**Kick-off: work-class underwater ROV with two arms and a tether garage**

An offshore contractor needs a remotely operated vehicle to inspect and repair subsea structures. It rides down in a garage that stores its tether, swims out to work and is brought back in the garage. One arm holds on while the other works. The pilot needs sight, light and sonar.

We will build eight a year. This is a premium product: a lost ship day hurts the customer more than a dear part. We are a subsea machine and welding shop with a few fitters, and there is no money for metal moulds or dies.

**Performance**
- Depth 1,000 m, sealed to IP68, in salt water; −10 to 45 °C.
- 15 kW over a 750 V DC tether.
- Propellers rated at 1,500 rpm, to suit the customer's sonar filters.
- Static thrust: 200 kgf ahead, 150 kgf sideways, 60 kgf vertically.
- Each arm carries 30 kg at its jaws. The working arm reaches 0.9 m ahead of the bow.
- Excursion of 140 m from the garage.
- Upright and close to neutral in sea water.

**Handling**
- Vehicle and garage together: at most 1,500 kg in air, 1.6 m wide, 2.2 m long without the arms, and 3.2 m high including the umbilical's termination.
- It hangs from the ship's 32 mm armoured umbilical, which brings three-phase power and fibres. Allow twice the weight in a seaway.
- The docked vehicle must stay put under a 1 g surge.
- Deck forks have 140 × 45 mm tines at 630 mm centres.

**Faults**
- One electrical fault must not leave the vehicle without any thrust.
- A dead vehicle must be recoverable against a one-knot current.
- Fitters must be able to change a thruster without stripping the vehicle.

**Design reasoning**

**1. What the brief loads**

At 1,000 m the sea presses with 1,025 × 9.81 × 1,000 = 10.1 MPa. The lift is 1,500 kg × 2 × 9.81 = 29.4 kN. I expect a vehicle of about 570 kg, so a 1 g surge puts 5.6 kN on whatever holds it. A 30 kg payload weighs 294 N.

**2. Ten small thrusters, split between two pods**

Eight vectored thrusters at 38° to the centreline give surge, sway and yaw; two more give heave. Four horizontal thrusters would each need twice the thrust. With the same propeller, total power rises by √2, from 8 × 1.1 = 8.8 kW to 12.4 kW. With heave, pump and lamps that passes 15 kW.

Each 226 mm propeller runs in a 232 mm duct. I estimate 35 kgf each, which ideally takes 0.5 kW; the motor gives 5.5 N m at 1,500 rpm, or 0.86 kW. It drives directly, so there is no gearbox to seal.

The motors are oil-filled at sea pressure. In a dry housing, the sea would push a 17 mm shaft inward with 227 mm² × 10.1 MPa = 2.3 kN, nearly seven times the propeller's thrust, and the lip seal would face full depth pressure.

Each side's electronics pod feeds five thrusters through its own fuses. One pod alone cannot drive the vehicle straight ahead without yawing, so the winch must help it home.

**3. Dry pods that help to float the vehicle**

The converters and control boards need dry air. Each pod has an aluminium centre spool for all connectors, with a carbon tube and aluminium dome on each side. Aluminium tubes of the same 11 mm wall would add about 19 kg over four, and need 30 litres more foam.

The spool's wall is 21 mm, and 17 mm under the connectors. There the hoop stress at the bore is about 2 × 10.1 × 133² / (133² − 116²) = 84 MPa. The flat also bends, and I estimate 216 MPa at the worst hole's edge, against a yield of 240; that is to be tested. That is the pod's weak spot: before release a finite-element sum must bear the estimate out, or the wall there must grow.

**4. Side frames that float**

The side frames are 25 mm polypropylene, which floats; welded metal sides would need foam. Thirteen cross members sit in 5 mm deep housings, so the housing edges carry shear and the screws clamp. Aluminium beams carry machinery and arms. Foam sits high and six 6 kg lead weights sit astern to balance the arms.

**5. Arms: force in little room**

Hydraulic cylinders fit between the link plates and hold their load with valves. Electric joints would need a large sealed reducer at each hinge. At 175 bar, a 32 mm bore pushes 14.1 kN and pulls 10.6 kN; a 25 mm bore pushes 8.6 kN and pulls 5.9 kN.

| Axis | Payload needs | Weakest end of travel gives |
|---|---|---|
| Slew, 10° list | 60 N m | 157 N m |
| Lift, stretched | 294 N × 1.035 m = 304 N m | 526 N m |
| Elbow | 294 N × 0.685 m = 201 N m | 10.56 kN × 25.3 mm = 267 N m |
| Wrist bend | 294 N × 0.385 m = 113 N m | 217 N m |
| Roll, load 0.1 m off axis | 29 N m | 40 N m |

The elbow has only 66 N m left for forearm and hand at its end stop. The holding valves yield at 210 bar; the large rod's 12.5 mm neck then bears 12.7 kN / 123 mm² = 103 MPa.

The links are 10 mm aluminium plates on 20 mm pins in composite bushes. Twelve valves serve eleven functions and one spare. The pan and tilt units give 35 N m; one camera loads tilt with only 0.7 N m.

**6. A tether drum that stands still**

A turning drum needs a slip ring for 750 V and fibres. Here the drum is fixed and an arm winds the tether round it. Each turn twists the tether once, and winding in removes the twist.

Seventy turns of about 2.5 m hold 175 m. Three turns stay on, and some tether lies on the arm, leaving about 164 m. On the winding arm and at the garage's mouth the tether bends to a radius of 170 mm, ten of its diameters. The winch pulls 400 N m / 0.43 m = 930 N at the outer layer, before roller friction.

**7. Docking without precision**

Plastic strips leave 25 mm of play a side and have sloping ends. Pads overhead stop a floating vehicle from rising. A hydraulic latch drops its bar ahead of a horn, whose face is undercut by 5°, so a pull draws it shut. The face leans 31° from the vertical, so the surge pulls the latch with 5.6 kN / cos 31° = 6.5 kN. Each of its two plates has 200 mm² beside the bar hole: 3.3 kN / 200 = 16 MPa.

The garage hangs from two crossed beams, 110 mm deep. Beside the hub, 7.4 kN × 0.956 m / 78,000 mm³ = 91 MPa, under half the yield of stainless 316.

**8. Leads and hoses**

Pod leads fan out from the spools. Arm hoses arch over the slew pin for slack and cross the other joints at the pin ends, where their length hardly changes. A loop under the cameras lets them pan and tilt.

**Making eight a year**

- Polypropylene frames and shelves: routed from plate, with cutter run-outs in square housings.
- Beams and garage: sawn stock and laser-cut plate, welded; the garage is 316.
- Pressure housings, shafts and cylinders: turned. O-rings enter over tapers.
- Link plates: laser-cut, pin holes reamed afterwards.
- Propellers, duct spiders and float skins: printed in PA12, so no moulds.
- Pod covers: ASA, vacuum-formed over a plug, with 3° draft.
- Bought: motors, pump, valves, bearings, seals, carbon tubes, cameras, lamps, sensors, connectors, chains and tether.

**Assembly and service**

1. Weld the beams, lift frame and garage.
2. Build and fill the thrusters.
3. Stand the floor beams in the port frame; fit machinery, thruster banks, shelves and saddles.
4. Close with the starboard frame; add lift frame and vertical thrusters.
5. Bolt on the arms, then fit cameras and bow floats.
6. Close the pods, draw a vacuum and mount them; add covers.
7. Wind the drum, slide the vehicle in and lower the drum bay over the posts.

Two clamp screws and one plug hold a thruster. The upper bow and lower stern ducts have only 5 and 15 mm of room to leave their clamps, but a 90 mm can must move 45 mm to leave its half clamp. Their brackets must open to the side instead, and the way out must be tried on the first vehicle. Pod shells slide off endways once the pod is out.

**Check against the brief**

- Depth and IP68: to be tested; the spool's connector holes have little margin.
- Temperature and salt water: to be tested. Zinc anodes should last about a year in the water.
- 750 V: met, as the garage's supply, the tether and both pods' converters are rated for it. 15 kW: ten thrusters, pump and lamps take 11 + 2.2 + 0.6 = 13.8 kW. At 20 A the tether's two 4 mm² cores lose about 0.6 kW, which leaves 0.6 kW for the converters' losses and the electronics. That isn't shown to be enough: work these out, and let the controls cap the thrusters if they need more; to be tested.
- 1,500 rpm: met, by motors of that rated speed without gears.
- Thrust: 8 × 35 × cos 38° = 221 kgf ahead and 70 down, estimates to be tested. Half the horizontal thrusters run astern to go sideways, and both vertical ones to rise. Astern they push less, so sideways stays below 172 kgf and upward below 70, and either may miss its target; to be tested. Each thruster that runs astern must give 60 / 2 = 30 kgf to rise, and 150 / (8 × sin 38°) = 30.5 kgf to go sideways, where thrust ahead and astern must balance. That is up to 87 % of its thrust ahead, which a Kort nozzle seldom gives, so ducts and blades must be reshaped to push harder astern; ahead, 32 kgf each is enough.
- 30 kg payload: to be tested at the elbow's end stop. First work out the moment of forearm and hand; if that and friction take more than the 66 N m left, the elbow's travel must end sooner, where its cylinder has more leverage.
- Reach: met, 1.06 m to the grip point.
- Sight, light and sonar: met, with two cameras, four lamps and a sonar head.
- Excursion: met, about 164 m. The mouth lets the tether rise by only 15°, so the garage must be parked above the work.
- Trim: to be tested; estimated 2 kg light before cables and 3° bow down, and the lead is adjusted at the first dive.
- Mass: met at the specified 1,165 kg. It may come nearer 1,310 kg, so weigh the first one.
- Size: met, 1.44 m wide, 1.93 m long, 2.87 m high.
- Umbilical: met by a 32 mm termination rated at 100 kN. Double-weight lift: beams calculated, whole path to be load-tested.
- 1 g surge: latch plates calculated; the path through the plastic saddles is to be tested. The latch's position switch faces metal open as well as shut, so it cannot yet prove the latch shut. It must move to where the latch's arm covers it only when shut, or an unlatched vehicle could slide out of the hanging garage.
- Forks: met, 162 × 52 mm openings at 630 mm.
- Electrical fault: missed for a fault in the tether, the junction box or the garage's supply, which both pods share, and for an earth fault on a pod's 750 V side, which trips the tether. Once the depth switch shows the garage under water, its insulation monitor must only warn of that, as a first earth fault on a floating supply draws next to no current. After any other fault in one pod, five thrusters remain, with poor steering. Should some thrust outlast a fault in the shared supply too? That takes a battery on board, whose weight and room are to be worked out.
- Dead recovery: about 690 N left after friction against 480 N of drag, both estimates; to be tested.
- Thruster change: missed for four thrusters as drawn; to be tested with the new brackets, as their ducts have little room.
- No metal moulds or dies: met, provided that the channels and the rubbing strips' profile can be had from stock. Otherwise the channels must be welded from plate and the strips milled.
- Price: not costed.

The model that follows still shows the latch switch, the four brackets, the ducts, the blades and the garage's insulation monitor as they were. I can't release it for building until these are changed, the sums for spool, elbow and power are done and the question about electrical faults is answered.

design.py (build123d, millimetres) builds the pieces and their assembly, and ends with product, the parts list, where each made piece names the folder of its shop programs. Part 1 of 6:

FILE: design.py
"""Ten-thruster electric work-class ROV, docked in its tether-management garage. Port is +x, the bow is -y."""

import functools
import math
from collections import defaultdict, namedtuple

from build123d import *


# Materials and finishes
ALU, STEEL, BRONZE = "aluminium 6061-T6", "stainless steel 316", "phosphor bronze"
FOAM = "foam"  # blocks of syntactic foam, 385 kg/m3, for 1000 m
PIN_STEEL = "stainless steel 17-4 PH H1025"  # bought pins; it yields at 1000 N/mm2
ANODISED, BRIGHT, STAINLESS = "black anodised", "aluminium", "stainless steel"
YELLOW, AMBER, WHITE, BLACK, RED, EARTH = "#f4c400 plastic", "#f0a500 plastic", "#e9e7dc plastic", "#151516 plastic", "#b3161c plastic", "#6fae1e plastic"
PITCH = {3: 0.5, 4: 0.7, 5: 0.8, 6: 1, 8: 1.25, 10: 1.5, 12: 1.75, 16: 2}
CLEAR = {3: 3.4, 4: 4.5, 5: 5.5, 6: 6.6, 8: 9, 10: 11, 12: 13.5}
LEAD_IN, EDGE_BREAK = 0.5, 0.3  # the second on cut edges that a hand meets
SIDES = (-1, 1)
X, Y, Z = Vector(1, 0, 0), Vector(0, 1, 0), Vector(0, 0, 1)
BASE = (Align.CENTER, Align.CENTER, Align.MIN)

# Vehicle frame; heights are from the garage's feet
FLOOR, WIDTH, HEIGHT, PLATE = 130, 1060, 1217, 25
INSIDE = WIDTH / 2 - PLATE
HOUSING, HOUSING_PLAY = 5, 0.15  # each cross member is let into the side frames
SPAN = INSIDE + HOUSING
FRAME_TOP, FRAME_BOW, FRAME_STERN = 1170, -830, 820
BEAM_TOP, BEAM_HEIGHT, BEAM_WALL, BEAM_WIDTH, BOW_BEAM_WIDTH, END_BLOCK = 200, 50, 5, 100, 220, 15
BOW_BEAM_Y, FLOOR_BEAMS = -705, ((-400, BEAM_TOP), (-150, BEAM_TOP), (150, BEAM_TOP), (400, BEAM_TOP), (680, 305))  # y, top
FLOOR_PITCH, FLOOR_SCREWS, END_PLATE, END_PLATE_RISE = 60, 25, 10, 115
BOW_SCREWS = [*[(y, -28) for y in (-75, -25, 25, 75)], *[(y, z) for y in (-60, 60) for z in (45, 98)]]  # from the middle of the bow beam's top
TOOL_BOLTS = (605, 915)  # heights of the sunk bolts beside the middle window
SHELF_Z, SHELF_BOW, SHELF_END, SHELF_GAP, BOW_SHELF_SCREWS, STERN_SHELF_SCREWS = 940, -870, -240, 160, range(-770, -344, 85), (530, 590, 730, 790)
SADDLE_Y, SADDLE_Z, SADDLE_SCREWS, BARREL_NUT, SADDLE_CROWN = 200, 930, (1000, 1090), 17, 160  # outer face, underside, heights, from the edge, half of the raised middle
BAR_Y, BAR_Z, BAR_WIDTH, BAR_SCREWS = -770, 850, 60, 16
LAMP_Y, LAMP_Z, LAMP_ANGLE, LAMP_SCREWS, LAMP_STUDS = -760, 710, (120, 80, 10), (25, 60), (40, 95)
LIFT_PLATE, LIFT_GAP, LIFT_PIN_Y, LIFT_PIN_Z, STAY_TOP, STAY_FOOT = 8, 24, -70, 1225, (110, 965), (430, 172)
STAY_D, STAY_WALL, STAY_END = 16, 2, 15
TRIM_WEIGHT, TRIM_PLACES, ANODE, ANODE_X = (112, 84, 57), (-2 * FLOOR_PITCH, 0, 2 * FLOOR_PITCH), (80, 40, 25), 6 * FLOOR_PITCH
STUD_ANODE, ANODE_STUD = 20, 6  # across and high, thread

# Thrusters on the frame
VECTOR, THRUSTER_BEAM_Z, THRUSTER_BEAM, THRUSTER_BEAM_SCREWS = 38, 605, (120, 40), 35
BOW_DUCT, STERN_DUCT, HEAVE_CLAMP_Z = (355, -500), (300, 690), 1045

# Pods, covers and floats
POD_X, POD_Z, POD_D, POD_BORE, POD_MOUTH = 330, 1150, 290, 268, 271
SPOOL_BORE, SPOOL_WAIST, SPOOL_FLAT, SPOOL_SPIGOT, RING_END, TUBE_END = 232, 274, 133, 40, 255, 690
ISOLATOR, JOINT_SEAL, JOINT_GROOVE = 2, 20, 263.2  # between carbon and aluminium: ring, O-ring from the butt, its groove
TRAY_TOP, CHASSIS_LENGTH, CHASSIS_WIDTH, CHASSIS_FOOT, CHASSIS_SCREWS = -27, 400, 190, 8, 123
POD_BOARD, POD_BOARD_HOLES, POD_BOARD_AT, MODULE_AT, MODULE_HOLES = (150, 110), (140, 100), 100, 290, 70
MULTIPLEXER_LENGTH, CONVERTER_LENGTH, BUS_CONVERTER, MONITOR, MONITOR_Y = 170, 190, (124, 65, 80), (100, 50, 30), -62
HEAT_BRIDGE, BRIDGE_SCREWS, SPOT_FACE = (132, 72, 30), 22, 20  # across, along the pod and thick
FUSE_STUDS, FUSE_OUTLETS = ((0, 38), (0, -44)), [(19 * k, -24) for k in range(-3, 4)]  # five thrusters, power unit, converter
SUPPLY_SOCKET, LINK_SOCKET, MOTOR_SOCKETS, ANGLE_SOCKETS = (-56, -46), (-56, 48), ((67, 19), (67, -16)), ((67, 37), (67, 2))
DEMAND_SOCKETS, DIMMER_SOCKET, VALVE_SOCKET = [(14 * k - 38, 48) for k in range(5)], (34, 48), (-32, -46)
CAMERA_SOCKETS, SENSOR_SOCKETS = ((-17, -48), (-2, -48)), ((13, -48), (28, -48))
COVER_Z, COVER_HALF, COVER_HEIGHT, COVER_STRAIGHT, COVER_CROWN, COVER_DRAFT, COVER_WALL = 990, 172, 332, 660, 140, 3, 3.3
COVER_WINDOW, COVER_CLIPS, STRIP_SCREWS, VENTS = (-540, 640, 160), (-150, 150), (-600, -200, 200, 600), range(-550, 551, 100)
CLIP_PAIR, CLIP_DROP, STRIP_LEAD = 16, 13, 55  # a clip's screws beside and below its foot; the angle of the strips' ends
NOSE_BOW, NOSE_STERN, NOSE_LENGTH, NOSE_HALF, NOSE_WALL, NOSE_PAD = -880, 870, 335, 153, 3, 18
NOSE_HEIGHT, NOSE_SCREWS = COVER_Z + COVER_HEIGHT - SHELF_Z - PLATE, (175, 255)
FENDER, FENDER_Z, FENDER_SCREWS = (730, 190, 105), 1158, ((-120, 22), (120, 22), (0, -32))
WAIST_FLOAT, WAIST_FLOAT_Z, WAIST_FLOAT_BOLTS = (280, 660, 130), 880, [(y, z) for y in (-110, 110) for z in (1035, 1165)]
FLOAT_BOLTS, GUARD_X, GUARD_D, GUARD_BASE, DECK_THICK = ((430, -720), (230, -300)), 122, 135, 10, 15

# Pan and tilt
ROTATOR, ROTATOR_LENGTH, ROTATOR_HEAD, ROTATOR_JOINT, ROTATOR_LAND, ROTATOR_PIN, SPRING_PIN = 76, 180, 60, 38, 68, 18, 6  # inside
PAN_OFFSET, TILT_Z, TILT_DROP, TILT_FACE, CAMERA_OFFSET = 50, 642, 72, -60, 58

# Hydraulics and junction box
BAR, PACK_X, PUMP_X, COMPENSATOR_X, JUNCTION_X, MACHINERY_Y, FEET = 175, -210, 270, 120, 210, 275, 125
MANIFOLD, VALVE_ROWS, VALVE_PITCH, GALLERIES, WORK_PORTS, GASKET = (90, 330, 100), 12, 40, (14, 42), (60, 76), 2
CAVITY, CAVITY_LEAD, WORK_PORT = ((14, 72.5), (13, 56.5), (12, 36.5), (11, 8)), 6, 5  # a cartridge's reamed steps: diameter, floor; the radius that leads into the next
HOLDING_VALVE, HOLDING_SCREWS = (25, 36, 60), (46, 90)
RELIEF_BAR, JUNCTION_LID = 210, 20
SQUEEZED, BOX_COMPENSATOR = 0.8 * GASKET, (80, 130)
PACK_LID, JUNCTION, PUMP_PORTS, COMPENSATOR_PORTS = (270, 60), (210, 300, 80), ((175, 140), (215, 140)), ((140, 140), (-60, 140), (-90, 140))

BEARINGS = {6003: (17, 22.8, 35, 10), 6809: (45, 50, 58, 7), 6808: (40, 45, 52, 7)}  # bore, inner ring, outside, width
BALLS = {6809: 4, 6808: 3.5}
SMALL_SEAT, WRIST_SEAT, WRIST_REAR_SEAT = (BEARINGS[number][2] + 0.02 for number in BEARINGS)  # H7: the outer rings slide in
BOARD, BOARD_SPACER = 1.6, 12
PLUG, FITTING, PORT_THREAD, EARTH_STUD = 42, 16, 7, 12  # length of a mated connector, a hose fitting, its thread, a stud
RIVET_NUT, TOOTHED = 9, 0.8

# Thruster: z along the shaft from the propeller's plane to the nose
CAN, CAN_LAND, CAN_THREAD, CAN_PITCH = 90, 80, 78, 1.5  # outside, O-ring land, thread of tail and nose
TAIL_END, CASE_START, CASE_END, NOSE_CROWN, NOSE_END = 24, 70, 255, 287, 300
STATOR_D, STATOR_BORE, ROTOR_BORE, STATOR_START, STATOR_END = 76, 45, 20, 98, 188
TAIL_BEARING, NOSE_BEARING, BULKHEAD_END = 56, 194, 210
DRIVE_BOARD_D, BOARD_LEDGE, DRIVE_BOARD_HOLES, MOTOR_LEADS = 68, 213, 58, 22.5
PHASE_PADS, HALL_PADS, SUPPLY_PADS, SIGNAL_PADS, LEAD_ANGLES = ((0, 8.5), (0, 0), (0, -8.5)), (17, -20), (29, 0), (-15, -20), (155, 180, 205, -30)
THRUSTER_PLUG_Z, THRUSTER_PLUG_FLAT, THRUSTER_ANODE_Z = 221, 43.5, 199
WAVE_SPRING, END_FLOAT, CONTROL_PADS = 2.2, 0.2, (-18, 22)  # fitted height; how far astern thrust moves the shaft
PROP_D, PROP_HUB, PROP_PITCH, PROP_BLADES, PROP_BACK, PROP_FRONT, DRIVE_PIN_Z = 226, 48, 135, 3, -24, 22, 17
DUCT_D, DUCT_BORE, DUCT_BACK, DUCT_FRONT, DUCT_HUB, DUCT_SCREW_Z, STRUT_SCREW_Z = 260, 232, -60, 45, 102, 59, 33
CLAMP_Z, CLAMP_THICK, CLAMP_RISE, CLAMP_FOOT, CLAMP_BOLTS = 130, 25, 135, 12, 75
CLAMP_WALL, CLAMP_GAP, CLAMP_EAR, CLAMP_REACH = 7, 1, 12, 13  # split clamps: band, half gap, ear, screws beyond the bore
THRUSTER_RPM, THRUSTER_TORQUE = 1500, 5.5

# Arms: x along a link, y toward its upper edge, z along its pins
ARM_X, SLEW_Y, YOKE, UPPER_ARM, FOREARM, JAW_PINS = 420, -885, 130, 350, 300, 315
LINK, NARROW, PIN, BUSH, BUSH_FLANGE = 10, 72, 20, 23, 1.5  # plate, gap inside a narrow link
WIDE = NARROW + 2 * (LINK + BUSH_FLANGE) + 0.5
ANCHOR, ANCHOR_ANGLE, CRANK = 260, 164, 55  # a cylinder's foot and its crank, from the joint
SLEW_CRANK, LIFT_CRANK, ELBOW_CRANK, LIFT_LEVER = 74, -67, 32, 64  # angles; the lift's crank is longer than the others
SLEW_RANGE, LIFT_RANGE, ELBOW_RANGE, WRIST_RANGE = (-55, 55), (-10, 85), (-15, 100), (-100, 15)
MANIPULATOR_POSE, GRABBER_POSE = (-14, 15, 98, 0), (0, 78, -8)  # slew, lift, elbow, wrist
UPPER_POSTS, FOREARM_POSTS = ((130, 0), (220, 0)), ((110, -5), (200, 5))
BASE_BLOCK, BASE_MIDDLE, BASE_WINDOW, BASE_PITCH, BASE_DOWEL = (206, 80), (-180, -31), (146, 60), (174, 52), 10  # between the base plates
BORE, LARGE_BORE, SHUT, STROKE, EYE, EYE_SHANK = 25, 32, 215, 95, 24, 38  # cylinders, the large one for lift and elbow
ROD, ROD_THREAD, GLAND_THREAD = ({BORE: small, LARGE_BORE: large} for small, large in ((14, 16), (12, 14), (30, 38)))
BARREL_WALL, GLAND_SEAT, GLAND_HEAD = 8.5, 2, 11  # the gland's diameters are so much over the bore
BORE_FLOOR, BARREL_END, GLAND, CYLINDER_PORTS = 22, 170, 24, (26, 142)
ROD_STUD, ROD_PITCH, ROD_POINT, ROD_NECK = 17, 1, 5, 1.5  # the neck is so much under the thread, and has that radius
PISTON_STOP, PISTON_SEAL, PISTON_GUIDE, PISTON_END, ROD_GUIDE, ROD_SEAL, ROD_WIPER = 8, 10.2, 14.6, 20, -22, -12, 0  # where lands and grooves start
SEAL_WIDTH, SEAL_DEPTH, GUIDE_WIDTH, GUIDE_DEPTH, CUP_WIDTH, WIPER_WIDTH, CUP_DEPTH = 3.2, 7.5, 4, 3.1, 5, 3.8, 6  # ISO 7425, 10766, 5597; depths on the diameter
CRANK_HOLE, PIN_WASHER, KEEPER_PIN = PIN - 0.03, 2, (5, 30)
UPPER_ANODE, FOREARM_ANODE, WRIST_ANODE = (175, 0), (235, 0), (-NARROW / 2, 20, 201)
WRIST_START, WRIST_END, WRIST_SHAFT, WRIST_FLANGE = 150, 250, 45, 263  # inside
WRIST_PORTS, WRIST_SEALS, WRIST_SCREWS, MOTOR_SCREWS, MOTOR_PORTS = (182, 222), (173, 202, 229), (182, 220), 29, (90, 115)
WRIST_BORE, WRIST_JOURNAL, WRIST_RELIEFS, FEED_GROOVE, JAW_CHEEK = 45.2, 40, (48, 53), (50, 7), 8.5
WRIST_LIP, LIP_LEAD, PILOT_GROOVE = (50, 62, 7), 0.8, (63.4, 1.5)  # the shaft's seal, DIN 3760; the O-ring's room round the motor's pilot
JAW_FLOOR, JAW_STROKE, JAW_LEVER, HEAD_BASE, CROSSHEAD, CROSS_PIN_D = 175, 22, 34, 18, 20, 12
INNER_GAP, OUTER_GAP, JAW_GAP = (CROSSHEAD + 1 + k * (2 * LINK + 1) for k in range(3))
HOSE_LANE, HOSE_PITCH, HOSE_ARCH, HOSE_BEND, HOSE_CROOK = 95, 7, (-40, 130), (80, -25), 45  # inboard of a link's middle; in the bundle; from the slew pin; along and beside a joint; over a port
JAW_SWING = math.degrees(math.atan(JAW_STROKE / 2 / JAW_LEVER))

# Garage
POST_X, POST_Y, POST_D, POST_HEIGHT, POST_HOLES = 660, 870, 60, 1960, (1475, 1625, 1775, 1925)
SILL, SILL_TOP, SILL_HALF, FORK_Y, FORK = (150, 100), 115, 896, 315, (170, 60)
RUNNER_X, RUNNER_WIDTH, RUNNER_SCREWS = 520, 80, (-800, -550, 0, 550, 800)
GUIDE_Z, GUIDE_SCREWS, GUIDE_PLAY, BACK_RAIL_Z, RAIL = (585, 795), range(-680, 681, 170), 25, (648, 858), (40, 80)
LEG, LEG_X, LEG_Y, LEG_FOOT, SLEEVE = 60, 592, 855, 1437, 76
BAY_RAIL, TOP_RAIL_Z, SIDE_RAIL_Z, END_RAIL_Z = (50, 90), 2124, 1562, 1727
MESH_PITCH, MESH_WIRE, MESH_THICK, MESH_LAP, SIDE_MESH, END_MESH, MESH_BAR = 50, 4, 2, 24, 800, 545, 24
RAIL_CLAMP, RAIL_CLAMP_SCREWS, END_RAIL_VENTS = (112, 70, 40), 44, ((0, 20), (-275, 14), (275, 14))  # each vent's place and diameter
CROSS_Z, CROSS_TOP, CROSS_PLATE, CROSS_WIDTH, CROSS_HUB, SOCKET_HEIGHT = 2260, 2370, 8, 90, 168, 500
GUSSET, CLEATS, CLEAT_OFFSET, CLEAT_RISE = 110, (450, 530, 610), -26, 24
ROOF_X, ROOF_Z, ROOF_BAR, RAMP_BOLT, CRUSH_TUBE = 280, 1435, 40, 40, 16
ROOF_PAD, ROOF_PAD_SCREWS, RAMP_FACING, RAMP_SCREWS = (110, 40, 60), range(-480, 481, 240), 15, 110  # the pad's width, thickness and the angle of its ends
MOUTH_BAR, MOUTH_Z, BAR_HOLES, CHUTE_Y, CHUTE_SWEEP, LATCH_BARS = -200, 1554, 135, -440, 30, (350, 440)
TETHER, DRUM_Z, DRUM_CORE, DRUM_FLANGE, DRUM_WIDTH, DRUM_PLATE, LAYERS, TURNS = 17, 1780, 355, 475, 250, 8, 5, 14
BEND, DRUM_FITTING, DRUM_PILOT = 10 * TETHER, 12, 68  # the tether's least radius
ENTRY_SLOT, ANCHOR_RADIUS, ANCHOR_ANGLES, ANCHOR_CLAMP, ANCHOR_SCREWS = (365.5, 112, 32), 380, (160, 170, 180), (42, 30, 33), 13  # the tether's fixed end: radius, start and sweep of its slot; its clamps
BALE_AZIMUTH, BALE_Z, BALE_PLATE, BALE_SHAFT, HUB_D, HUB_START, HUB_PIN_Z, ARM_ANODE = 120, 1690, 20, 40, 60, 1700, 1719, (250, 0)
RUN_Z, ROLLER_STEP, LONG_ROLLER, GROOVED_ROLLER, ROLLER_AXLE, GUIDE_CHEEK = 1743, 13, 30, (26, 32), 10, 6  # the tether's height on the sheave; each roller turns it by a step
CURL_X, CURL_YS, CURL_ROLLERS, CURL_EXIT, CURL_POST, CURL_POSTS, CHUTE_WALL = 385, (130, -66), (6, 3), 40, 40, (208, (70, -50)), 5  # the two rows of upright rollers beside the level wind
WIND_X, WIND_SCREW, WIND_LEAD, WIND_ROD, WIND_ROD_Y, WIND_TOP, WIND_NUT, WIND_PIN_Z = 507, 24, 24, 24, 92, 2060, 38, 1721
SHOE_WIDTH, SHOE_DEPTH, SHOE_KEEPER, SHOE_LEAD = 30, 52, (15, 16), 100
SHEAVE_REACH, SHEAVE_HALF, SHEAVE_BORE, SHEAVE_SCREWS, GROOVE, PINCH_D, PINCH_WRAPS = 404, 13, 70, 45, 20, 50, (85, 140)
CHAIN_PITCH, CHAIN_WIDTH, CHAIN_DEPTH, SPROCKET_WIDTH, SPROCKET_SLEEVE = 9.525, 13.5, 8.2, 5.3, 76  # ISO 606 06B-1
WIND_CHAIN, SHEAVE_CHAIN = (32, 43, 1733), (54, 19, 1770)  # teeth of the fixed and the driven wheel, height
IDLER_TEETH, IDLER_PLACES, IDLER_SLOT = 17, ((250, 98), (180, 92)), (-13, 34)  # along and beside each chain's centre line; a slot's ends
LATCH_Y, LATCH_Z, LATCH_LENGTH, LATCH_ANGLE, LATCH_CRANK, LATCH_SWING, LATCH_PLAY, LATCH_BAR = 295, 1425, 245, -26, 29, 35, 12, 30
LATCH_FOOT_ANGLE, LATCH_POSTS, LATCH_ANODE, LATCH_BUFFER, LATCH_FLAG = 150, ((110, 14),), (85, 8), 40, (85, 90)
HORN_DEPTH, HORN_ROOT, HORN_UNDERCUT, HORN_PLATE = 85, 22, 5, 55
FRAME_ANODE, FRAME_ANODE_SCREWS = (300, 80, 30), 100
BOTTLE_Y, BOTTLE_FEET, BOTTLE_D, BOTTLE_RISE, BOTTLE_PORTS, HYDROSTAT, HYDROSTAT_PLUG = -720, 200, 200, 120, [(y, 245) for y in (0, 120, 180, 210, 240, 270)], 150, 25

# ---------------------------------------------------------------- sketches and features


def polar(radius, angle):
    return radius * math.cos(math.radians(angle)), radius * math.sin(math.radians(angle))


def grid(xs, ys, z=0):
    return [(x, y, z) for x in xs for y in ys]


def both(size):
    return -size, size


def circle_of(radius, count, z=0, first=0):
    return [(*polar(radius, first + 360 * k / count), z) for k in range(count)]


def aim(point, z, x=None):
    """A frame at point, with its z (and x) along the given ways."""
    z = Vector(z).normalized()
    x = Vector(x) if x is not None else (X if abs(z.X) < 0.9 else Y)
    return Location(Plane(origin=Vector(point), x_dir=x - z * x.dot(z), z_dir=z))


def closed(bends, plane):
    """The face inside a run of corners (one point) and arcs (three points), facing as the plane does."""
    edges = []
    for bend, following in zip(bends, bends[1:] + bends[:1]):
        if len(bend) == 3:
            edges.append(Edge.make_three_point_arc(*bend))
        if (following[0] - bend[-1]).length > 1e-6:
            edges.append(Edge.make_line(bend[-1], following[0]))
    face = Face(Wire(edges))
    return plane * (face if face.normal_at().Z > 0 else -face)


def figure(corners, plane=Plane.XY):
    """A sketch through corners (x, y) or (x, y, radius)."""
    points, bends = [Vector(c[0], c[1]) for c in corners], []
    for k, (point, corner) in enumerate(zip(points, corners)):
        if len(corner) < 3:
            bends.append([point])
            continue
        a, b = (points[k - 1] - point).normalized(), (points[(k + 1) % len(points)] - point).normalized()
        half, radius = math.radians(a.get_angle(b)) / 2, corner[2]
        run = radius / math.tan(half)
        bends.append([point + a * run, point + (a + b).normalized() * (radius / math.sin(half) - radius), point + b * run])
    return closed(bends, plane)


def oblong(x0, x1, y0, y1, radius=0, plane=Plane.XY):
    return figure([(x, y, radius) if radius else (x, y) for x, y in ((x0, y0), (x1, y0), (x1, y1), (x0, y1))], plane)


def mirrored(half):
    """The corners of an outline that is symmetric about its y axis, from those of its right half."""
    return [*half, *[(-c[0], *c[1:]) for c in reversed(half) if c[0]]]


def belt(wheels, plane=Plane.XY):
    """A sketch that runs anticlockwise round circles (x, y, radius); a negative radius is a hollow."""
    normals, bends = [], []
    for (x0, y0, r0), (x1, y1, r1) in zip(wheels, wheels[1:] + wheels[:1]):
        normals.append(math.degrees(math.atan2(y1 - y0, x1 - x0) - math.acos((r0 - r1) / math.hypot(x1 - x0, y1 - y0))))
    for k, (x, y, radius) in enumerate(wheels):
        sweep = (normals[k] - normals[k - 1]) % 360 - (360 if radius < 0 else 0)
        bends.append([Vector(x, y) + Vector(polar(radius, normals[k - 1] + sweep * part)) for part in (0, 0.5, 1)])
    return closed(bends, plane)


def lathe(outside, inside=(), lead=LEAD_IN):
    """Half the section of a round piece. Entries rise in z: (diameter, z) or (diameter, from, to). Steps that face an end get a lead-in."""

    def side(entries, way):
        points = [(entry[0] / 2, z) for entry in entries for z in entry[1:]]
        points = [p for k, p in enumerate(points) if not k or p != points[k - 1]]
        ends = [(points[0][0] - way * 99, points[0][1]), *points, (points[-1][0] - way * 99, points[-1][1])]
        out = []
        for k, (r, z) in enumerate(points):
            (r0, z0), (r1, z1) = ends[k], ends[k + 2]
            low = z0 == z and r1 == r and way * (r - r0) > 2 * lead and z1 - z > 3 * lead and all(way * (r - p[0]) > lead for p in points[:k])
            high = z1 == z and r0 == r and way * (r - r1) > 2 * lead and z - z0 > 3 * lead and all(way * (r - p[0]) > lead for p in points[k + 1:])
            if lead and r and low:
                out += [(r - way * lead, z), (r, z + lead)]
            elif lead and r and high:
                out += [(r, z - lead), (r - way * lead, z)]
            else:
                out.append((r, z))
        return out

    skin = side(outside, 1)
    bore = side(inside, -1) if inside else [(0, skin[0][1]), (0, skin[-1][1])]
    corners = skin + bore[::-1]
    return figure([c for k, c in enumerate(corners) if c != corners[k - 1]], Plane.XZ)


def drill(points, along, diameter, depth):
    with Locations(*[aim(point, along) for point in points]):
        Cylinder(diameter / 2, depth, align=BASE, mode=Mode.SUBTRACT)


def tap(points, along, size, depth, pitch=None):
    """Blind threads, drilled three pitches deeper."""
    pitch = pitch or PITCH[size]
    drill(points, along, size, depth)
    drill(points, along, round(size - pitch, 1), depth + 3 * pitch)


def sink(points, along, size, depth):
    """Clearance holes for ISO 10642 screws."""
    drill(points, along, CLEAR[size], depth)
    with Locations(*[aim(point, along) for point in points]):
        Cone(1.12 * size, CLEAR[size] / 2, 1.12 * size - CLEAR[size] / 2, align=BASE, mode=Mode.SUBTRACT)


def break_edges(part, axis=Axis.Z):
    """Chamfers the cut edges round both faces of a plate, or both ends of a tube or channel."""
    levels = part.faces().filter_by(GeomType.PLANE).filter_by(axis).group_by(axis)
    chamfer([edge for face in levels[0] + levels[-1] for edge in face.edges()], EDGE_BREAK)


def mouths(faces):
    return [edge for face in faces for wire in face.inner_wires() for edge in wire.edges()]


def break_mouths(part):
    """Chamfers each hole and slot on the outside of a box tube that lies along x."""
    flats = part.faces().filter_by(GeomType.PLANE)
    chamfer(mouths([flats.filter_by(axis).sort_by(axis)[k] for axis in (Axis.Y, Axis.Z) for k in (0, -1)]), EDGE_BREAK)


def block(x0, x1, y0, y1, z0, z1, mode=Mode.ADD):
    with Locations((x0, y0, z0)):
        Box(x1 - x0, y1 - y0, z1 - z0, align=Align.MIN, mode=mode)


def boss(points, along, diameter, height):
    with Locations(*[aim(point, along) for point in points]):
        Cylinder(diameter / 2, height, align=BASE)


def hexagon(flats, z):
    return figure([polar(flats / math.sqrt(3), 60 * k) for k in range(6)], Plane.XY.offset(z))


def box_section(width, height, wall, length):
    """Stock box tube along x about the origin: width in y, height in z."""
    start = Plane.YZ.offset(-length / 2)
    extrude(oblong(*both(width / 2), *both(height / 2), 1.5 * wall, start), amount=length)
    extrude(oblong(*both(width / 2 - wall), *both(height / 2 - wall), 0.5 * wall, start), amount=length, mode=Mode.SUBTRACT)


def sleeve(outside, bore, length, lead=LEAD_IN):
    with BuildPart() as part:
        revolve(lathe([(outside, 0, length)], [(bore, 0, length)], lead), Axis.Z)
    return part.part


def thread(male, diameter, pitch, start, end):
    start, end = [p if isinstance(p, tuple) else (0, 0, p) for p in (start, end)]
    return {"male": male, "d": diameter, "pitch": pitch, "from": list(start), "to": list(end)}


# ---------------------------------------------------------------- parts list

PIECES = {}


def listed(function, name, entry):
    maker = functools.cache(function)
    maker.piece = name or function.__name__.removeprefix("make_").replace("_", " ").capitalize()
    PIECES[maker.piece] = entry
    return maker


def made(material, finish, **more):
    return lambda function: listed(function, None, {"folder": function.__name__.removeprefix("make_"), "material": material, "finish": finish, **more})


def bought(what, material, finish, name=None, **more):
    return lambda function: listed(function, name, {"bought": what, "material": material, "finish": finish, **more})


# ---------------------------------------------------------------- standard parts, A4 stainless

# Screws that end in tapped metal go in with thread lock, and through bolts have nylon-insert nuts.
SOCKET_HEAD = {3: (5.5, 2.5), 4: (7, 3), 5: (8.5, 4), 6: (10, 5), 8: (13, 6), 10: (16, 8), 12: (18, 10)}  # head, key
HEXAGON = {6: (10, 4, 7), 8: (13, 5.3, 9.2), 10: (16, 6.4, 11.4), 12: (18, 7.5, 14.4)}  # flats, bolt head, lock nut
WASHER = {6: (6.4, 12, 1.6), 8: (8.4, 16, 1.6), 10: (10.5, 20, 2), 12: (13, 24, 2.5), 16: (17, 30, 3)}
CIRCLIP = {17: (16.2, 21, 1, 3.8), 40: (37.5, 46.3, 1.75, 6)}  # DIN 471: groove, outside, thickness, lug
SHOULDER = {12: (10, 16, 18, 9, 6), 20: (16, 22, 30, 14, 10)}  # ISO 7379: thread, its length, head, its height, key


@functools.cache
def cap_screw(size, length):
    @bought(f"ISO4762 M{size}x{length}", STEEL, STAINLESS, f"Cap screw M{size}x{length}")
    def make_cap_screw():
        head, key = SOCKET_HEAD[size]
        with BuildPart() as part:
            revolve(lathe([(size, -length, 0), (head, 0, size)], lead=0), Axis.Z)
            extrude(hexagon(key, size / 2), amount=size, mode=Mode.SUBTRACT)
        return part.part

    make_cap_screw.travel = length
    return make_cap_screw


@functools.cache
def flush_screw(size, length):
    @bought(f"ISO10642 M{size}x{length}", STEEL, STAINLESS, f"Countersunk screw M{size}x{length}")
    def make_flush_screw():
        with BuildPart() as part:
            revolve(lathe([(size, -length, -0.62 * size), (2.24 * size, 0)], lead=0), Axis.Z)
            extrude(hexagon(0.62 * size, -0.4 * size), amount=size, mode=Mode.SUBTRACT)
        return part.part

    make_flush_screw.travel = length
    return make_flush_screw


@functools.cache
def bolt(size, length):
    @bought(f"ISO4017 M{size}x{length}", STEEL, STAINLESS, f"Bolt M{size}x{length}")
    def make_bolt():
        with BuildPart() as part:
            extrude(hexagon(HEXAGON[size][0], 0), amount=HEXAGON[size][1])
            boss([(0, 0, 0)], -Z, size, length)
        return part.part

    make_bolt.travel = length
    return make_bolt


@functools.cache
def lock_nut(size):
    @bought(f"ISO7040 M{size}", STEEL, STAINLESS, f"Lock nut M{size}")
    def make_lock_nut():
        flats, _, height = HEXAGON[size]
        with BuildPart() as part:
            extrude(hexagon(flats, 0), amount=0.74 * height)
            boss([(0, 0, 0)], Z, 0.9 * flats, height)
            drill([(0, 0, 0)], Z, size, height)
        return part.part

    make_lock_nut.travel = 2 * size
    return make_lock_nut


@functools.cache
def washer(size):
    @bought(f"ISO7089 M{size}", STEEL, STAINLESS, f"Washer M{size}")
    def make_washer():
        bore, outside, thickness = WASHER[size]
        with BuildPart() as part:
            revolve(lathe([(outside, 0, thickness)], [(bore, 0, thickness)], 0), Axis.Z)
        return part.part

    make_washer.travel = size + 4
    return make_washer


@functools.cache
def dowel(size, length):
    @bought(f"ISO2338 {size}x{length}", STEEL, STAINLESS, f"Dowel {size}x{length}")
    def make_dowel():
        with BuildPart() as part:
            revolve(lathe([(size, 0, length)]), Axis.Z)
        return part.part

    return make_dowel


@functools.cache
def hard_dowel(size, length):
    """About its middle."""

    @bought(f"dowel pin ISO 8734, {size} m6 x {length}, 17-4 PH", PIN_STEEL, STAINLESS, f"Hardened dowel {size}x{length}", grams=round(size**2 * length / 163))
    def make_hard_dowel():
        with BuildPart() as part:
            revolve(lathe([(size + 0.01, *both(length / 2))], lead=1), Axis.Z)
        return part.part

    return make_hard_dowel


@functools.cache
def spring_pin(size, length):
    @bought(f"stainless coiled spring pin ISO 8750, {size} x {length}", STEEL, STAINLESS, f"Spring pin {size}x{length}", grams=round(size**2 * length / 217))
    def make_spring_pin():
        with BuildPart() as part:
            revolve(lathe([(size + 0.04, 0, length)], [(size / 2, 0, length)]), Axis.Z)  # as fitted; 5 % more when free
        return part.part

    return make_spring_pin


@functools.cache
def shoulder_screw(shoulder, length):
    size, stud, head, height, key = SHOULDER[shoulder]
    grams = round((shoulder**2 * length + size**2 * stud + head**2 * height) / 168)

    @bought(f"socket shoulder screw ISO 7379, {shoulder} x {length}, M{size}, 17-4 PH", PIN_STEEL, STAINLESS, f"Shoulder screw {shoulder}x{length}", grams=grams, threads=[thread(True, size, PITCH[size], -length, -length - stud)])
    def make_shoulder_screw():
        with BuildPart() as part:
            revolve(lathe([(size, -length - stud, -length), (shoulder - 0.03, -length, 0), (head, 0, height)]), Axis.Z)
            extrude(hexagon(key, height / 2), amount=height, mode=Mode.SUBTRACT)
        return part.part

    make_shoulder_screw.travel = length + stud
    return make_shoulder_screw


@functools.cache
def circlip(shaft):
    """It bears on the face at z = 0."""
    groove, outside, thickness, lug = CIRCLIP[shaft]

    @bought(f"circlip DIN 471, {shaft} x {thickness}", "stainless spring steel 301", STAINLESS, f"Circlip {shaft}", flexible=True)
    def make_circlip():
        with BuildPart() as part:
            revolve(lathe([(outside, -thickness, 0)], [(groove, -thickness, 0)], 0), Axis.Z)
            block(groove / 2, groove / 2 + lug, *both(lug + 1), -thickness, 0)
            block(0, outside, -1, 1, -thickness, 0, Mode.SUBTRACT)
        return part.part

    return make_circlip


@functools.cache
def o_ring(bore, cord):
    @bought(f"ORING {bore}x{cord}", "rubber NBR", "black rubber", f"O-ring {bore}x{cord}")
    def make_o_ring():
        with BuildPart() as part:
            Torus((bore + cord) / 2, cord / 2)
        return part.part

    return make_o_ring


@functools.cache
def bearing(number, ring):
    """The "inner" or "outer" ring of a deep-groove ball bearing."""
    bore, split, outside, width = BEARINGS[number]

    @bought(f"BEARING {number}" if number == 6003 else f"stainless ball bearing {number}-2RS, {bore} x {outside} x {width}", STEEL, STAINLESS, f"Bearing {number} {ring} ring")
    def make_bearing_ring():
        small, large = (bore, split) if ring == "inner" else (split + 0.1, outside)
        with BuildPart() as part:
            revolve(lathe([(large, 0, width)], [(small, 0, width)], 0), Axis.Z)
            if number in BALLS:  # the balls, which keep the rings together, are drawn as a collar of the inner one
                play, mode = (0, Mode.ADD) if ring == "inner" else (0.1, Mode.SUBTRACT)
                ends = [width / 2 + z for z in both((BALLS[number] + play) / 2)]
                revolve(lathe([(split + BALLS[number] + play, *ends)], [(split, *ends)], 0), Axis.Z, mode=mode)
        return part.part

    return make_bearing_ring


@bought("rotary lip seal 17 x 35 x 7, NBR", "rubber NBR", "black rubber", grams=12)
def make_lip_seal():
    with BuildPart() as part:
        revolve(lathe([(35.2, 0, 7)], [(16.8, 0, 2), (21, 4), (30, 4, 7)], 0), Axis.Z)
    return part.part


def bulkhead(size, flats):
    with BuildPart() as part:
        revolve(lathe([(size, -7, 0), (size + 5, 0, 10), (size + 8, 10, 26), (size + 3, 26), (size - 1, PLUG)], lead=0), Axis.Z)
        extrude(hexagon(flats, 0), amount=6)
    return part.part


@bought("metal-shell wet-mate bulkhead connector M12 x 1 with face seal and keyed plug, 600 V 25 A, up to 8 contacts", STEEL, STAINLESS, grams=70, threads=[thread(True, 12, 1, 0, -7)])
def make_connector():
    return bulkhead(12, 18)


@bought("metal-shell bulkhead power connector M16 x 1.5 with face seal and keyed plug, 1000 V 32 A, 3 contacts", STEEL, STAINLESS, grams=130, threads=[thread(True, 16, 1.5, 0, -7)])
def make_power_connector():
    return bulkhead(16, 22)


@bought("optical bulkhead connector M12 x 1 with face seal and keyed plug, one single-mode fibre, 1000 m", STEEL, STAINLESS, grams=70, threads=[thread(True, 12, 1, 0, -7)])
def make_fibre_connector():
    return bulkhead(12, 18)


@bought(f"zinc stud anode {STUD_ANODE} x {STUD_ANODE}, M{ANODE_STUD}", "zinc", "zinc", grams=46, threads=[thread(True, ANODE_STUD, 1, 0, -ANODE_STUD)])
def make_stud_anode():
    """Its thread is masked from the anodising, and bonds it to the piece."""
    with BuildPart() as part:
        revolve(lathe([(ANODE_STUD, -ANODE_STUD, 0), (STUD_ANODE, 0, STUD_ANODE - 6)], lead=0), Axis.Z)
        extrude(hexagon(13, STUD_ANODE - 6), amount=6)
    return part.part


@bought("serrated lock washer DIN 6798 A, M8, A4", STEEL, STAINLESS, grams=1)
def make_toothed_washer():
    """Bites through the anodising, and bonds an anode's bolt to its beam."""
    return sleeve(15, 8.4, TOOTHED, 0)


@bought("hose fitting M8 x 1 with bonded seal, 250 bar", STEEL, STAINLESS, grams=14, threads=[thread(True, 8, 1, 0, -PORT_THREAD)])
def make_hose_fitting():
    with BuildPart() as part:
        revolve(lathe([(8, -PORT_THREAD, 0), (9, 0, FITTING)], [(3, -PORT_THREAD, FITTING)], 0), Axis.Z)
        extrude(hexagon(10, 0), amount=5)
        drill([(0, 0, 0)], Z, 3, 5)
    return part.part


@bought("sealing plug M8 x 1 with bonded seal", STEEL, STAINLESS, grams=7, threads=[thread(True, 8, 1, 0, -PORT_THREAD)])
def make_port_plug():
    with BuildPart() as part:
        extrude(hexagon(10, 0), amount=5)
        boss([(0, 0, 0)], -Z, 8, PORT_THREAD)
    return part.part


@bought("earth stud M5 with toothed washer and ring terminal", STEEL, STAINLESS, grams=6, threads=[thread(True, 5, 0.8, 0, -5)])
def make_earth_stud():
    with BuildPart() as part:
        revolve(lathe([(5, -5, 0), (10, 0, 2), (5, 2, EARTH_STUD)], lead=0), Axis.Z)
        extrude(hexagon(8, 2), amount=4)
    return part.part


@bought("flush rivet nut M6, 9 x 14, A4", STEEL, STAINLESS, grams=4, threads=[thread(False, 6, 1, -6, -14)])
def make_rivet_nut():
    # Drawn without the bulge that grips behind the wall
    with BuildPart() as part:
        revolve(lathe([(RIVET_NUT, -14, 0)], [(6, -14, -6), (7, -6, 0)], 0), Axis.Z)
    return part.part


make_connector.travel = make_power_connector.travel = make_fibre_connector.travel = make_hose_fitting.travel = make_port_plug.travel = 10
make_earth_stud.travel = make_stud_anode.travel = make_toothed_washer.travel = 10
make_rivet_nut.travel = 14

# ---------------------------------------------------------------- thruster

SPIGOT = [(CAN_LAND - 0.1, 0, 3), (75.2, 3, 7), (CAN_LAND - 0.1, 7, 10), (75.5, 10, 13), (CAN_THREAD, 13, 22)]  # O-ring groove, relief, thread
SOCKET = [(CAN_LAND + 2, 0, 0), (CAN_LAND, 2.8, 11), (CAN_THREAD, 11, 23), (CAN_THREAD + 0.4, 23, 26)]  # a 20 degree taper leads the O-ring in
DUCT_SCREWS = [Vector(point) for point in circle_of(1, 3, first=90)]


def rising(entries, start):
    return [(d, start + a, start + b) for d, a, b in entries]


def falling(entries, start):
    return [(d, start - b, start - a) for d, a, b in reversed(entries)]


@made(ALU, ANODISED, threads=[thread(False, CAN_THREAD, CAN_PITCH, CASE_START + 11, CASE_START + 23), thread(False, CAN_THREAD, CAN_PITCH, CASE_END - 11, CASE_END - 23)])
def make_thruster_case():
    """Motor room, a bulkhead with the inner bearing, and the room for the drive board; all filled with oil."""
    with BuildPart() as part:
        motor_room = [*rising(SOCKET, CASE_START), (STATOR_D + 0.05, CASE_START + 26, STATOR_END), (66, STATOR_END, NOSE_BEARING)]
        bulkhead = [(SMALL_SEAT, NOSE_BEARING, NOSE_BEARING + 10), (29, NOSE_BEARING + 10, BULKHEAD_END), (50, BULKHEAD_END, BOARD_LEDGE)]
        revolve(lathe([(CAN, CASE_START, CASE_END)], [*motor_room, *bulkhead, (72, BOARD_LEDGE, CASE_END - 26), *falling(SOCKET, CASE_END)]), Axis.Z)
        tap(grid((0,), both(DRIVE_BOARD_HOLES / 2), BOARD_LEDGE), -Z, 3, 6)
        drill([(*polar(MOTOR_LEADS, angle), BULKHEAD_END) for angle in LEAD_ANGLES], -Z, 4.5, BULKHEAD_END - NOSE_BEARING)
        drill([(THRUSTER_PLUG_FLAT, 0, THRUSTER_PLUG_Z)], X, 22, 3)
        drill([(CAN / 2, 0, THRUSTER_PLUG_Z)], -X, 12, 11)
        drill([(THRUSTER_PLUG_FLAT, 0, THRUSTER_ANODE_Z)], X, STUD_ANODE + 1, 3)
        tap([(THRUSTER_PLUG_FLAT, 0, THRUSTER_ANODE_Z)], -X, ANODE_STUD, ANODE_STUD + 1)
    return part.part


@made(ALU, ANODISED, threads=[thread(True, CAN_THREAD, CAN_PITCH, CASE_START + 13, CASE_START + 22)])
def make_thruster_tail():
    with BuildPart() as part:
        outside = [(PROP_HUB, TAIL_END), (CAN, 46, CASE_START), *rising(SPIGOT, CASE_START)]
        spring, stop = TAIL_BEARING - WAVE_SPRING, TAIL_BEARING - END_FLOAT
        seats = [(35, TAIL_END, TAIL_END + 8), (26, TAIL_END + 8, spring), (32.2, spring, stop), (SMALL_SEAT, stop, TAIL_BEARING + 11)]
        revolve(lathe(outside, [*seats, (62, TAIL_BEARING + 11, CASE_START + 22)]), Axis.Z)
        for way in DUCT_SCREWS:
            tap([way * CAN / 2 + Z * DUCT_SCREW_Z], -way, 5, 9)
    return part.part


@bought(f"stainless bearing preload wave spring 32 x 27, free height 3.2, 80 N at {WAVE_SPRING}", "stainless spring steel 301", STAINLESS, grams=1)
def make_wave_spring():
    # Drawn as a plain ring of its fitted height
    return sleeve(32, 27, WAVE_SPRING, 0)


@made(ALU, ANODISED, threads=[thread(True, CAN_THREAD, CAN_PITCH, CASE_END - 13, CASE_END - 22)])
def make_thruster_nose():
    with BuildPart() as part:
        revolve(figure([(0, CASE_END), (CAN / 2, CASE_END), (CAN / 2, NOSE_END, 38), (0, NOSE_END)], Plane.XZ), Axis.Z)
        revolve(lathe(falling(SPIGOT, CASE_END), lead=0), Axis.Z)
        revolve(lathe([(66, CASE_END - 22, CASE_END + 14), (36, NOSE_CROWN)], lead=0), Axis.Z, mode=Mode.SUBTRACT)
        drill([(0, 0, NOSE_END)], -Z, 12, NOSE_END - NOSE_CROWN)  # the sea reaches the bellows through here
    return part.part


@bought("bellows oil compensator, 20 cm3, 0.5 bar above the sea, M12 x 1 with bonded seal and fill valve", STEEL, STAINLESS, grams=60, threads=[thread(True, 12, 1, 0, -12)])
def make_thruster_bellows():
    with BuildPart() as part:
        revolve(lathe([(12, -12, 0), (18, 0, 4), (34, 4, 30)], [(6, -12, 4), (0, 4, 30)], 0), Axis.Z)
    return part.part


make_thruster_bellows.travel = 55


@made(STEEL, STAINLESS, threads=[thread(True, 12, 1.75, -43, PROP_BACK - 2)])
def make_thruster_shaft():
    with BuildPart() as part:
        journal, collar = 17.01, TAIL_BEARING + 10
        revolve(lathe([(12, -43, PROP_BACK - 2), (9.4, PROP_BACK - 2, PROP_BACK + 2), (15.95, PROP_BACK + 2, TAIL_END - 1), (journal, TAIL_END - 1, collar), (22, collar, collar + 0.5), (26, collar + 0.5, STATOR_START + 2),
                       (ROTOR_BORE - 0.04, STATOR_START + 2, NOSE_BEARING - 0.2), (journal, NOSE_BEARING - 0.2, NOSE_BEARING + 10)]), Axis.Z)
        drill([(-10, 0, DRIVE_PIN_Z)], X, 5, 20)
    return part.part


MOTOR = "frameless brushless DC motor 76 x 90 with Hall sensors, 250 V 1.1 kW, 5.5 N m at 1500 rpm"


@bought(MOTOR, "electrical steel M270-35A", "copper", grams=1750)
def make_thruster_stator():
    with BuildPart() as part:
        revolve(lathe([(STATOR_D, STATOR_START, STATOR_END)], [(STATOR_BORE, STATOR_START, STATOR_END)], 0), Axis.Z)
    return part.part


@bought(MOTOR, "steel C45", "blackened steel", grams=780)
def make_thruster_rotor():
    with BuildPart() as part:
        revolve(lathe([(STATOR_BORE - 1, STATOR_START + 2, STATOR_END - 2)], [(ROTOR_BORE, STATOR_START + 2, STATOR_END - 2)], 0), Axis.Z)
    return part.part


@made("FR4", "green plastic")
def make_drive_board():
    with BuildPart() as part:
        Cylinder(DRIVE_BOARD_D / 2, BOARD, align=BASE)
        drill(grid((0,), both(DRIVE_BOARD_HOLES / 2)), Z, 3.2, BOARD)
        drill([*PHASE_PADS, *[Vector(SUPPLY_PADS) + Y * y for y in both(2.4)]], Z, 1.6, BOARD)  # wires are soldered in here
    return part.part


def blade_section(radius, chord, thickness):
    """A lens-shaped section, set at the pitch angle of its radius."""
    angle = math.atan2(PROP_PITCH, 2 * math.pi * radius)
    plane = Plane(origin=(radius, 0, 0), x_dir=(0, math.cos(angle), math.sin(angle)), z_dir=X)
    return plane * Face(Wire([Edge.make_three_point_arc((-chord / 2, 0.8), (0, thickness / 2), (chord / 2, 0.8)), Edge.make_line((chord / 2, 0.8), (chord / 2, -0.8)),
                              Edge.make_three_point_arc((chord / 2, -0.8), (0, -thickness / 2), (-chord / 2, -0.8)), Edge.make_line((-chord / 2, -0.8), (-chord / 2, 0.8))]))


@made("PA12", BLACK)
def make_right_propeller():
    """Three wide-tipped Kaplan blades."""
    with BuildPart() as blade:
        loft([blade_section(*row) for row in ((14, 32, 10), (48, 66, 8), (82, 98, 5.5), (PROP_D / 2 + 2, 126, 3.5))])
        Cylinder(PROP_D / 2, 80, mode=Mode.INTERSECT)
    with BuildPart() as part:
        revolve(lathe([(36, PROP_BACK), (PROP_HUB, PROP_BACK + 8, PROP_FRONT)], lead=0), Axis.Z)
        with PolarLocations(0, PROP_BLADES):
            add(blade.part)
        drill([(0, 0, PROP_BACK)], Z, 16.2, PROP_FRONT - PROP_BACK)
        block(-18.5, 18.5, -2.6, 2.6, DRIVE_PIN_Z - 2.5, PROP_FRONT, Mode.SUBTRACT)  # takes the drive pin
    return part.part


@made("PA12", BLACK)
def make_left_propeller():
    with BuildPart() as part:
        add(mirror(make_right_propeller(), Plane.XZ, mode=Mode.PRIVATE))
    return part.part


@made("HDPE", BLACK)
def make_duct():
    """A Kort nozzle."""
    inner, outer = DUCT_BORE / 2, DUCT_D / 2
    with BuildPart() as part:
        section = [(inner + 2, DUCT_BACK), (inner + 6, DUCT_BACK), (outer, 18, 60), (outer, DUCT_FRONT, 3), (inner + 6, DUCT_FRONT, 3), (inner, 18, 30), (inner, -25)]
        revolve(figure(section, Plane.XZ), Axis.Z)
        for way in DUCT_SCREWS:
            sink([Z * STRUT_SCREW_Z - way * outer], way, 5, outer - inner)
    return part.part


@made("PA12", BLACK)
def make_duct_spider():
    """Three struts whose tips lie in the duct's mouth."""
    inner, hub = DUCT_BORE / 2, DUCT_HUB / 2
    with BuildPart() as strut:
        extrude(figure([(hub - 3, 48), (inner - 12, 24), (inner + 6, 24), (inner + 6, 41), (inner - 6, 41), (hub - 3, 69)], Plane.XZ), amount=5, both=True)
        revolve(figure([(inner, 18), (inner + 10, 18), (inner + 10, DUCT_FRONT), (inner + 6, DUCT_FRONT)], Plane.XZ), Axis.Z, mode=Mode.SUBTRACT)
    with BuildPart() as part:
        revolve(lathe([(DUCT_HUB, 47, CASE_START)], [(CAN + 0.3, 47, CASE_START)], 0), Axis.Z)
        with PolarLocations(0, 3, 30):
            add(strut.part)
        for way in DUCT_SCREWS:
            sink([way * hub + Z * DUCT_SCREW_Z], -way, 5, 8)
            drill([Z * STRUT_SCREW_Z - way * DUCT_D / 2], way, 4, 27)
    return part.part


@bought("countersunk thread-forming screw for plastics, 5 x 25, A4", STEEL, STAINLESS, grams=3, threads=[thread(True, 5, -2.2, -3.1, -25)])
def make_strut_screw():
    return flush_screw(5, 25)()


make_strut_screw.travel = 25


def clamp_cap(bore):
    """The outer half of a split clamp, about the z axis."""
    screws = bore / 2 + CLAMP_REACH
    with BuildPart() as part:
        Cylinder(bore / 2 + CLAMP_WALL, CLAMP_THICK)
        Box(2 * screws + 14, 2 * (CLAMP_GAP + CLAMP_EAR), CLAMP_THICK)
        block(-bore, bore, -bore, CLAMP_GAP, *both(CLAMP_THICK), Mode.SUBTRACT)
        fillet([e for e in part.edges().filter_by(Axis.Z) if e.center().Y > CLAMP_EAR and abs(e.center().X) < screws], 3.2)
        Cylinder(bore / 2, CLAMP_THICK, mode=Mode.SUBTRACT)
        drill(grid(both(screws), (CLAMP_GAP,)), Y, CLEAR[6], CLAMP_EAR)
    return part.part


@made(ALU, ANODISED)
def make_thruster_cap():
    return clamp_cap(CAN)

@made(ALU, BRIGHT)
def make_thruster_bracket():
    screws, foot = CAN / 2 + CLAMP_REACH, CLAMP_FOOT - CLAMP_RISE
    with BuildPart() as part:
        half = [(CLAMP_BOLTS + 12, -CLAMP_RISE), (CLAMP_BOLTS + 12, foot, 3), (18, foot, 15), (18, -62, 15), (screws + 7, -26, 8), (screws + 7, -CLAMP_GAP)]
        extrude(figure(mirrored(half)), amount=CLAMP_THICK / 2, both=True)
        Cylinder(CAN / 2, CLAMP_THICK, mode=Mode.SUBTRACT)
        tap(grid(both(screws), (-CLAMP_GAP,)), -Y, 6, 13)
        drill(grid(both(CLAMP_BOLTS), (foot,)), -Y, CLEAR[8], CLAMP_FOOT)
    return part.part


# ---------------------------------------------------------------- vehicle frame

NOSE_WAY = Vector(polar(1, VECTOR - 90))  # along a starboard bow thruster
BOW_CLAMP = Vector(-BOW_DUCT[0], BOW_DUCT[1]) + NOSE_WAY * CLAMP_Z
STERN_CLAMP = Vector(STERN_DUCT) + NOSE_WAY * CLAMP_Z
CLAMP_ACROSS = Z.cross(NOSE_WAY) * CLAMP_BOLTS
BEAM_SCREW_DROP = (BEAM_HEIGHT + BEAM_WALL) / 2
SHELF_MID, SADDLE_MID = SHELF_Z + PLATE / 2, SADDLE_Y - PLATE / 2
Member = namedtuple("Member", "length screws housing")  # its screws' length and places (y, z); its housing (y0, y1, z0, z1)


def floor_member(y, top):
    return Member(35, [(y + dy, top - BEAM_SCREW_DROP) for dy in both(FLOOR_SCREWS)], (y - BEAM_WIDTH / 2, y + BEAM_WIDTH / 2, top - BEAM_HEIGHT, top))


def centred_member(y, z, screws, width, height):
    return Member(35, [(y + dy, z) for dy in both(screws)], (y - width / 2, y + width / 2, z - height / 2, z + height / 2))


STERN_SHELF = (490, FRAME_STERN - 10)
MEMBERS = {
    "bow beam": Member(30, [(BOW_BEAM_Y + y, BEAM_TOP + z) for y, z in BOW_SCREWS], None),
    **{f"floor beam {k + 1}": floor_member(y, top) for k, (y, top) in enumerate(FLOOR_BEAMS)},
    **{f"{end} thruster bank": centred_member(clamp.Y, THRUSTER_BEAM_Z, THRUSTER_BEAM_SCREWS, *THRUSTER_BEAM) for end, clamp in (("bow", BOW_CLAMP), ("stern", STERN_CLAMP))},
    "camera bar": centred_member(BAR_Y, BAR_Z, BAR_SCREWS, BAR_WIDTH, PLATE),
    "bow shelf": Member(45, [(y, SHELF_MID) for y in BOW_SHELF_SCREWS], (FRAME_BOW - 12, SHELF_END, SHELF_Z, SHELF_Z + PLATE)),
    "stern shelf": Member(45, [(y, SHELF_MID) for y in STERN_SHELF_SCREWS], (*STERN_SHELF, SHELF_Z, SHELF_Z + PLATE)),
    **{f"saddle {k + 1}": Member(45, [(y, z) for z in SADDLE_SCREWS], (y - PLATE / 2, y + PLATE / 2, SADDLE_Z, POD_Z)) for k, y in enumerate(both(SADDLE_MID))},
}
LAMP_FIXINGS, TOOL_FIXINGS = [(LAMP_Y, LAMP_Z - z) for z in LAMP_SCREWS], [(y, z) for y in both(SADDLE_MID) for z in TOOL_BOLTS]
CLIP_FIXINGS, TOOL_RECESS = [(y + dy, FRAME_TOP - CLIP_DROP) for y in COVER_CLIPS for dy in both(CLIP_PAIR)], 10


def end_plate_outline(play=0):
    """About the middle of the bow beam's top."""
    half, radius = BOW_BEAM_WIDTH / 2 + 4 + play, 8 + play
    return figure(mirrored([(half, -BEAM_HEIGHT - 4 - play, radius), (half, 5, radius), (half - 36, END_PLATE_RISE + play, radius)]))


def housings():
    """The pockets in a side frame; a square one has its corners run out for the cutter."""
    pockets = [Pos(BOW_BEAM_Y, BEAM_TOP) * end_plate_outline(HOUSING_PLAY)]
    for y0, y1, z0, z1 in filter(None, (member.housing for member in MEMBERS.values())):
        with BuildSketch(mode=Mode.PRIVATE) as pocket:
            add(oblong(y0 - HOUSING_PLAY, y1 + HOUSING_PLAY, z0 - HOUSING_PLAY, z1 + HOUSING_PLAY))
            with Locations(*grid((y0 + 4.3, y1 - 4.3), (z0 + 4.3, z1 - 4.3))):
                Circle(6.5)
        pockets.append(pocket.sketch.face())
    return pockets


@made("PP", WHITE)
def make_port_side_frame():
    """Drawn flat: x aft, y up, the outer face at z = PLATE."""
    pockets = housings()
    with BuildPart() as part:
        extrude(figure([(FRAME_STERN, FLOOR, 70), (FRAME_STERN, FRAME_TOP, 30), (FRAME_BOW, FRAME_TOP, 70), (FRAME_BOW, 880, 400), (-765, 420, 150), (FRAME_BOW, 310, 120), (FRAME_BOW, FLOOR, 20)]), amount=PLATE)
        windows = [oblong(220, 735, 985, 1090, 22), oblong(-150, 140, 985, 1090, 22), oblong(-735, -235, 985, 1090, 22), oblong(225, 735, 655, 925, 25), oblong(-150, 140, 630, 925, 25),
                   figure([(-735, 920, 25), (-705, 650, 25), (-240, 650, 25), (-240, 920, 25)]),
                   figure([(735, 575, 25), (215, 575, 25), (200, 490, 40), (50, 455, 40), (50, 230, 20), (570, 230, 20), (570, 320, 15), (735, 320, 25)]),
                   figure([(-240, 570, 25), (-660, 570, 50), (-645, 310, 90), (-435, 295, 15), (-435, 225, 20), (-80, 225, 25), (-80, 455, 30), (-220, 475, 40)])]
        for window in windows:
            extrude(window, amount=PLATE, mode=Mode.SUBTRACT)
        for pocket in pockets:
            extrude(pocket, amount=HOUSING, dir=Z, mode=Mode.SUBTRACT)
        outside = lambda places: [(y, z, PLATE) for y, z in places]
        sink(outside(LAMP_FIXINGS + [place for member in MEMBERS.values() for place in member.screws]), -Z, 8, PLATE)
        sink(outside(CLIP_FIXINGS), -Z, 6, PLATE)
        drill(outside(TOOL_FIXINGS), -Z, CLEAR[10], PLATE)
        drill(outside(TOOL_FIXINGS), -Z, 25, TOOL_RECESS)
    return part.part


@made("PP", WHITE)
def make_starboard_side_frame():
    with BuildPart() as part:
        add(mirror(make_port_side_frame(), Plane.XY, mode=Mode.PRIVATE))
    return part.part


@bought("barrel nut M8, 12 x 25, A4", STEEL, STAINLESS, grams=18, threads=[thread(False, 8, 1.25, (-6, 0, PLATE / 2), (6, 0, PLATE / 2))])
def make_barrel_nut():
    with BuildPart() as part:
        Cylinder(6, PLATE, align=BASE)
        drill([(-6, 0, PLATE / 2)], X, 8, 12)
    return part.part


def barrel_holes(ys):
    """For screws that come through the side frames into a plate's edges."""
    for side in SIDES:
        drill(grid((side * SPAN,), ys, PLATE / 2), -side * X, CLEAR[8], 30)
        drill(grid((side * (SPAN - BARREL_NUT),), ys), Z, 12.2, PLATE)


def channel_section(width):
    """Stock channel, its back uppermost."""
    return mirrored([(width / 2 - BEAM_WALL, -BEAM_WALL), (width / 2 - BEAM_WALL, -BEAM_HEIGHT), (width / 2, -BEAM_HEIGHT), (width / 2, 0)])


def channel(width, half=SPAN):
    extrude(figure(channel_section(width), Plane.YZ), amount=half, both=True)


@made(ALU, BRIGHT)
def make_floor_beam():
    with BuildPart() as part:
        channel(BEAM_WIDTH)
        drill(grid([FLOOR_PITCH * k for k in range(-7, 8)], (0,)), -Z, CLEAR[8], BEAM_WALL)
        drill(grid(both(STAY_FOOT[0]), (-BEAM_WIDTH / 2,), STAY_FOOT[1] - BEAM_TOP), Y, CLEAR[8], BEAM_WIDTH)
    return part.part


@made(ALU, BRIGHT)
def make_bow_beam():
    with BuildPart() as part:
        channel(BOW_BEAM_WIDTH, SPAN - END_PLATE)
        break_edges(part, Axis.X)
        on_beam = lambda points: [(side * (ARM_X - v), SLEW_Y - u - BOW_BEAM_Y, 0) for side in SIDES for u, v in points]
        drill(on_beam(BASE_BOLTS), -Z, CLEAR[12], BEAM_WALL)
        drill(on_beam([polar(ANCHOR, ANCHOR_ANGLE)]), -Z, 33, BEAM_WALL)  # clears the pin's head
        drill(grid([FLOOR_PITCH * k for k in range(-4, 5)], (-FLOOR_PITCH, 0, FLOOR_PITCH)), -Z, CLEAR[8], BEAM_WALL)  # for tools and the anode
        chamfer(mouths(part.faces()), EDGE_BREAK)
    return part.part


@made(ALU, BRIGHT)
def make_thruster_beam():
    """Its holes suit the bow and the stern pairs."""
    with BuildPart() as part:
        box_section(*THRUSTER_BEAM, BEAM_WALL, 2 * SPAN)
        feet = [clamp + CLAMP_ACROSS * k - Y * clamp.Y for clamp in (BOW_CLAMP, STERN_CLAMP) for k in SIDES]
        drill([(side * foot.X, foot.Y, THRUSTER_BEAM[1] / 2) for foot in feet for side in SIDES], -Z, CLEAR[8], THRUSTER_BEAM[1])
        drill([(0, 0, THRUSTER_BEAM[1] / 2)], -Z, CLEAR[8], THRUSTER_BEAM[1])  # for the anode
    return part.part


def end_block(width, height, screws):
    with BuildPart() as part:
        extrude(oblong(*both(width / 2 - 0.1), *both(height / 2 - 0.1), 3.2), amount=END_BLOCK)
        drill(grid(both(screws), (0,)), Z, 8, END_BLOCK)
    return part.part


@made(ALU, BRIGHT)
def make_floor_beam_end():
    return end_block(BEAM_WIDTH - 2 * BEAM_WALL, BEAM_HEIGHT - BEAM_WALL, FLOOR_SCREWS)
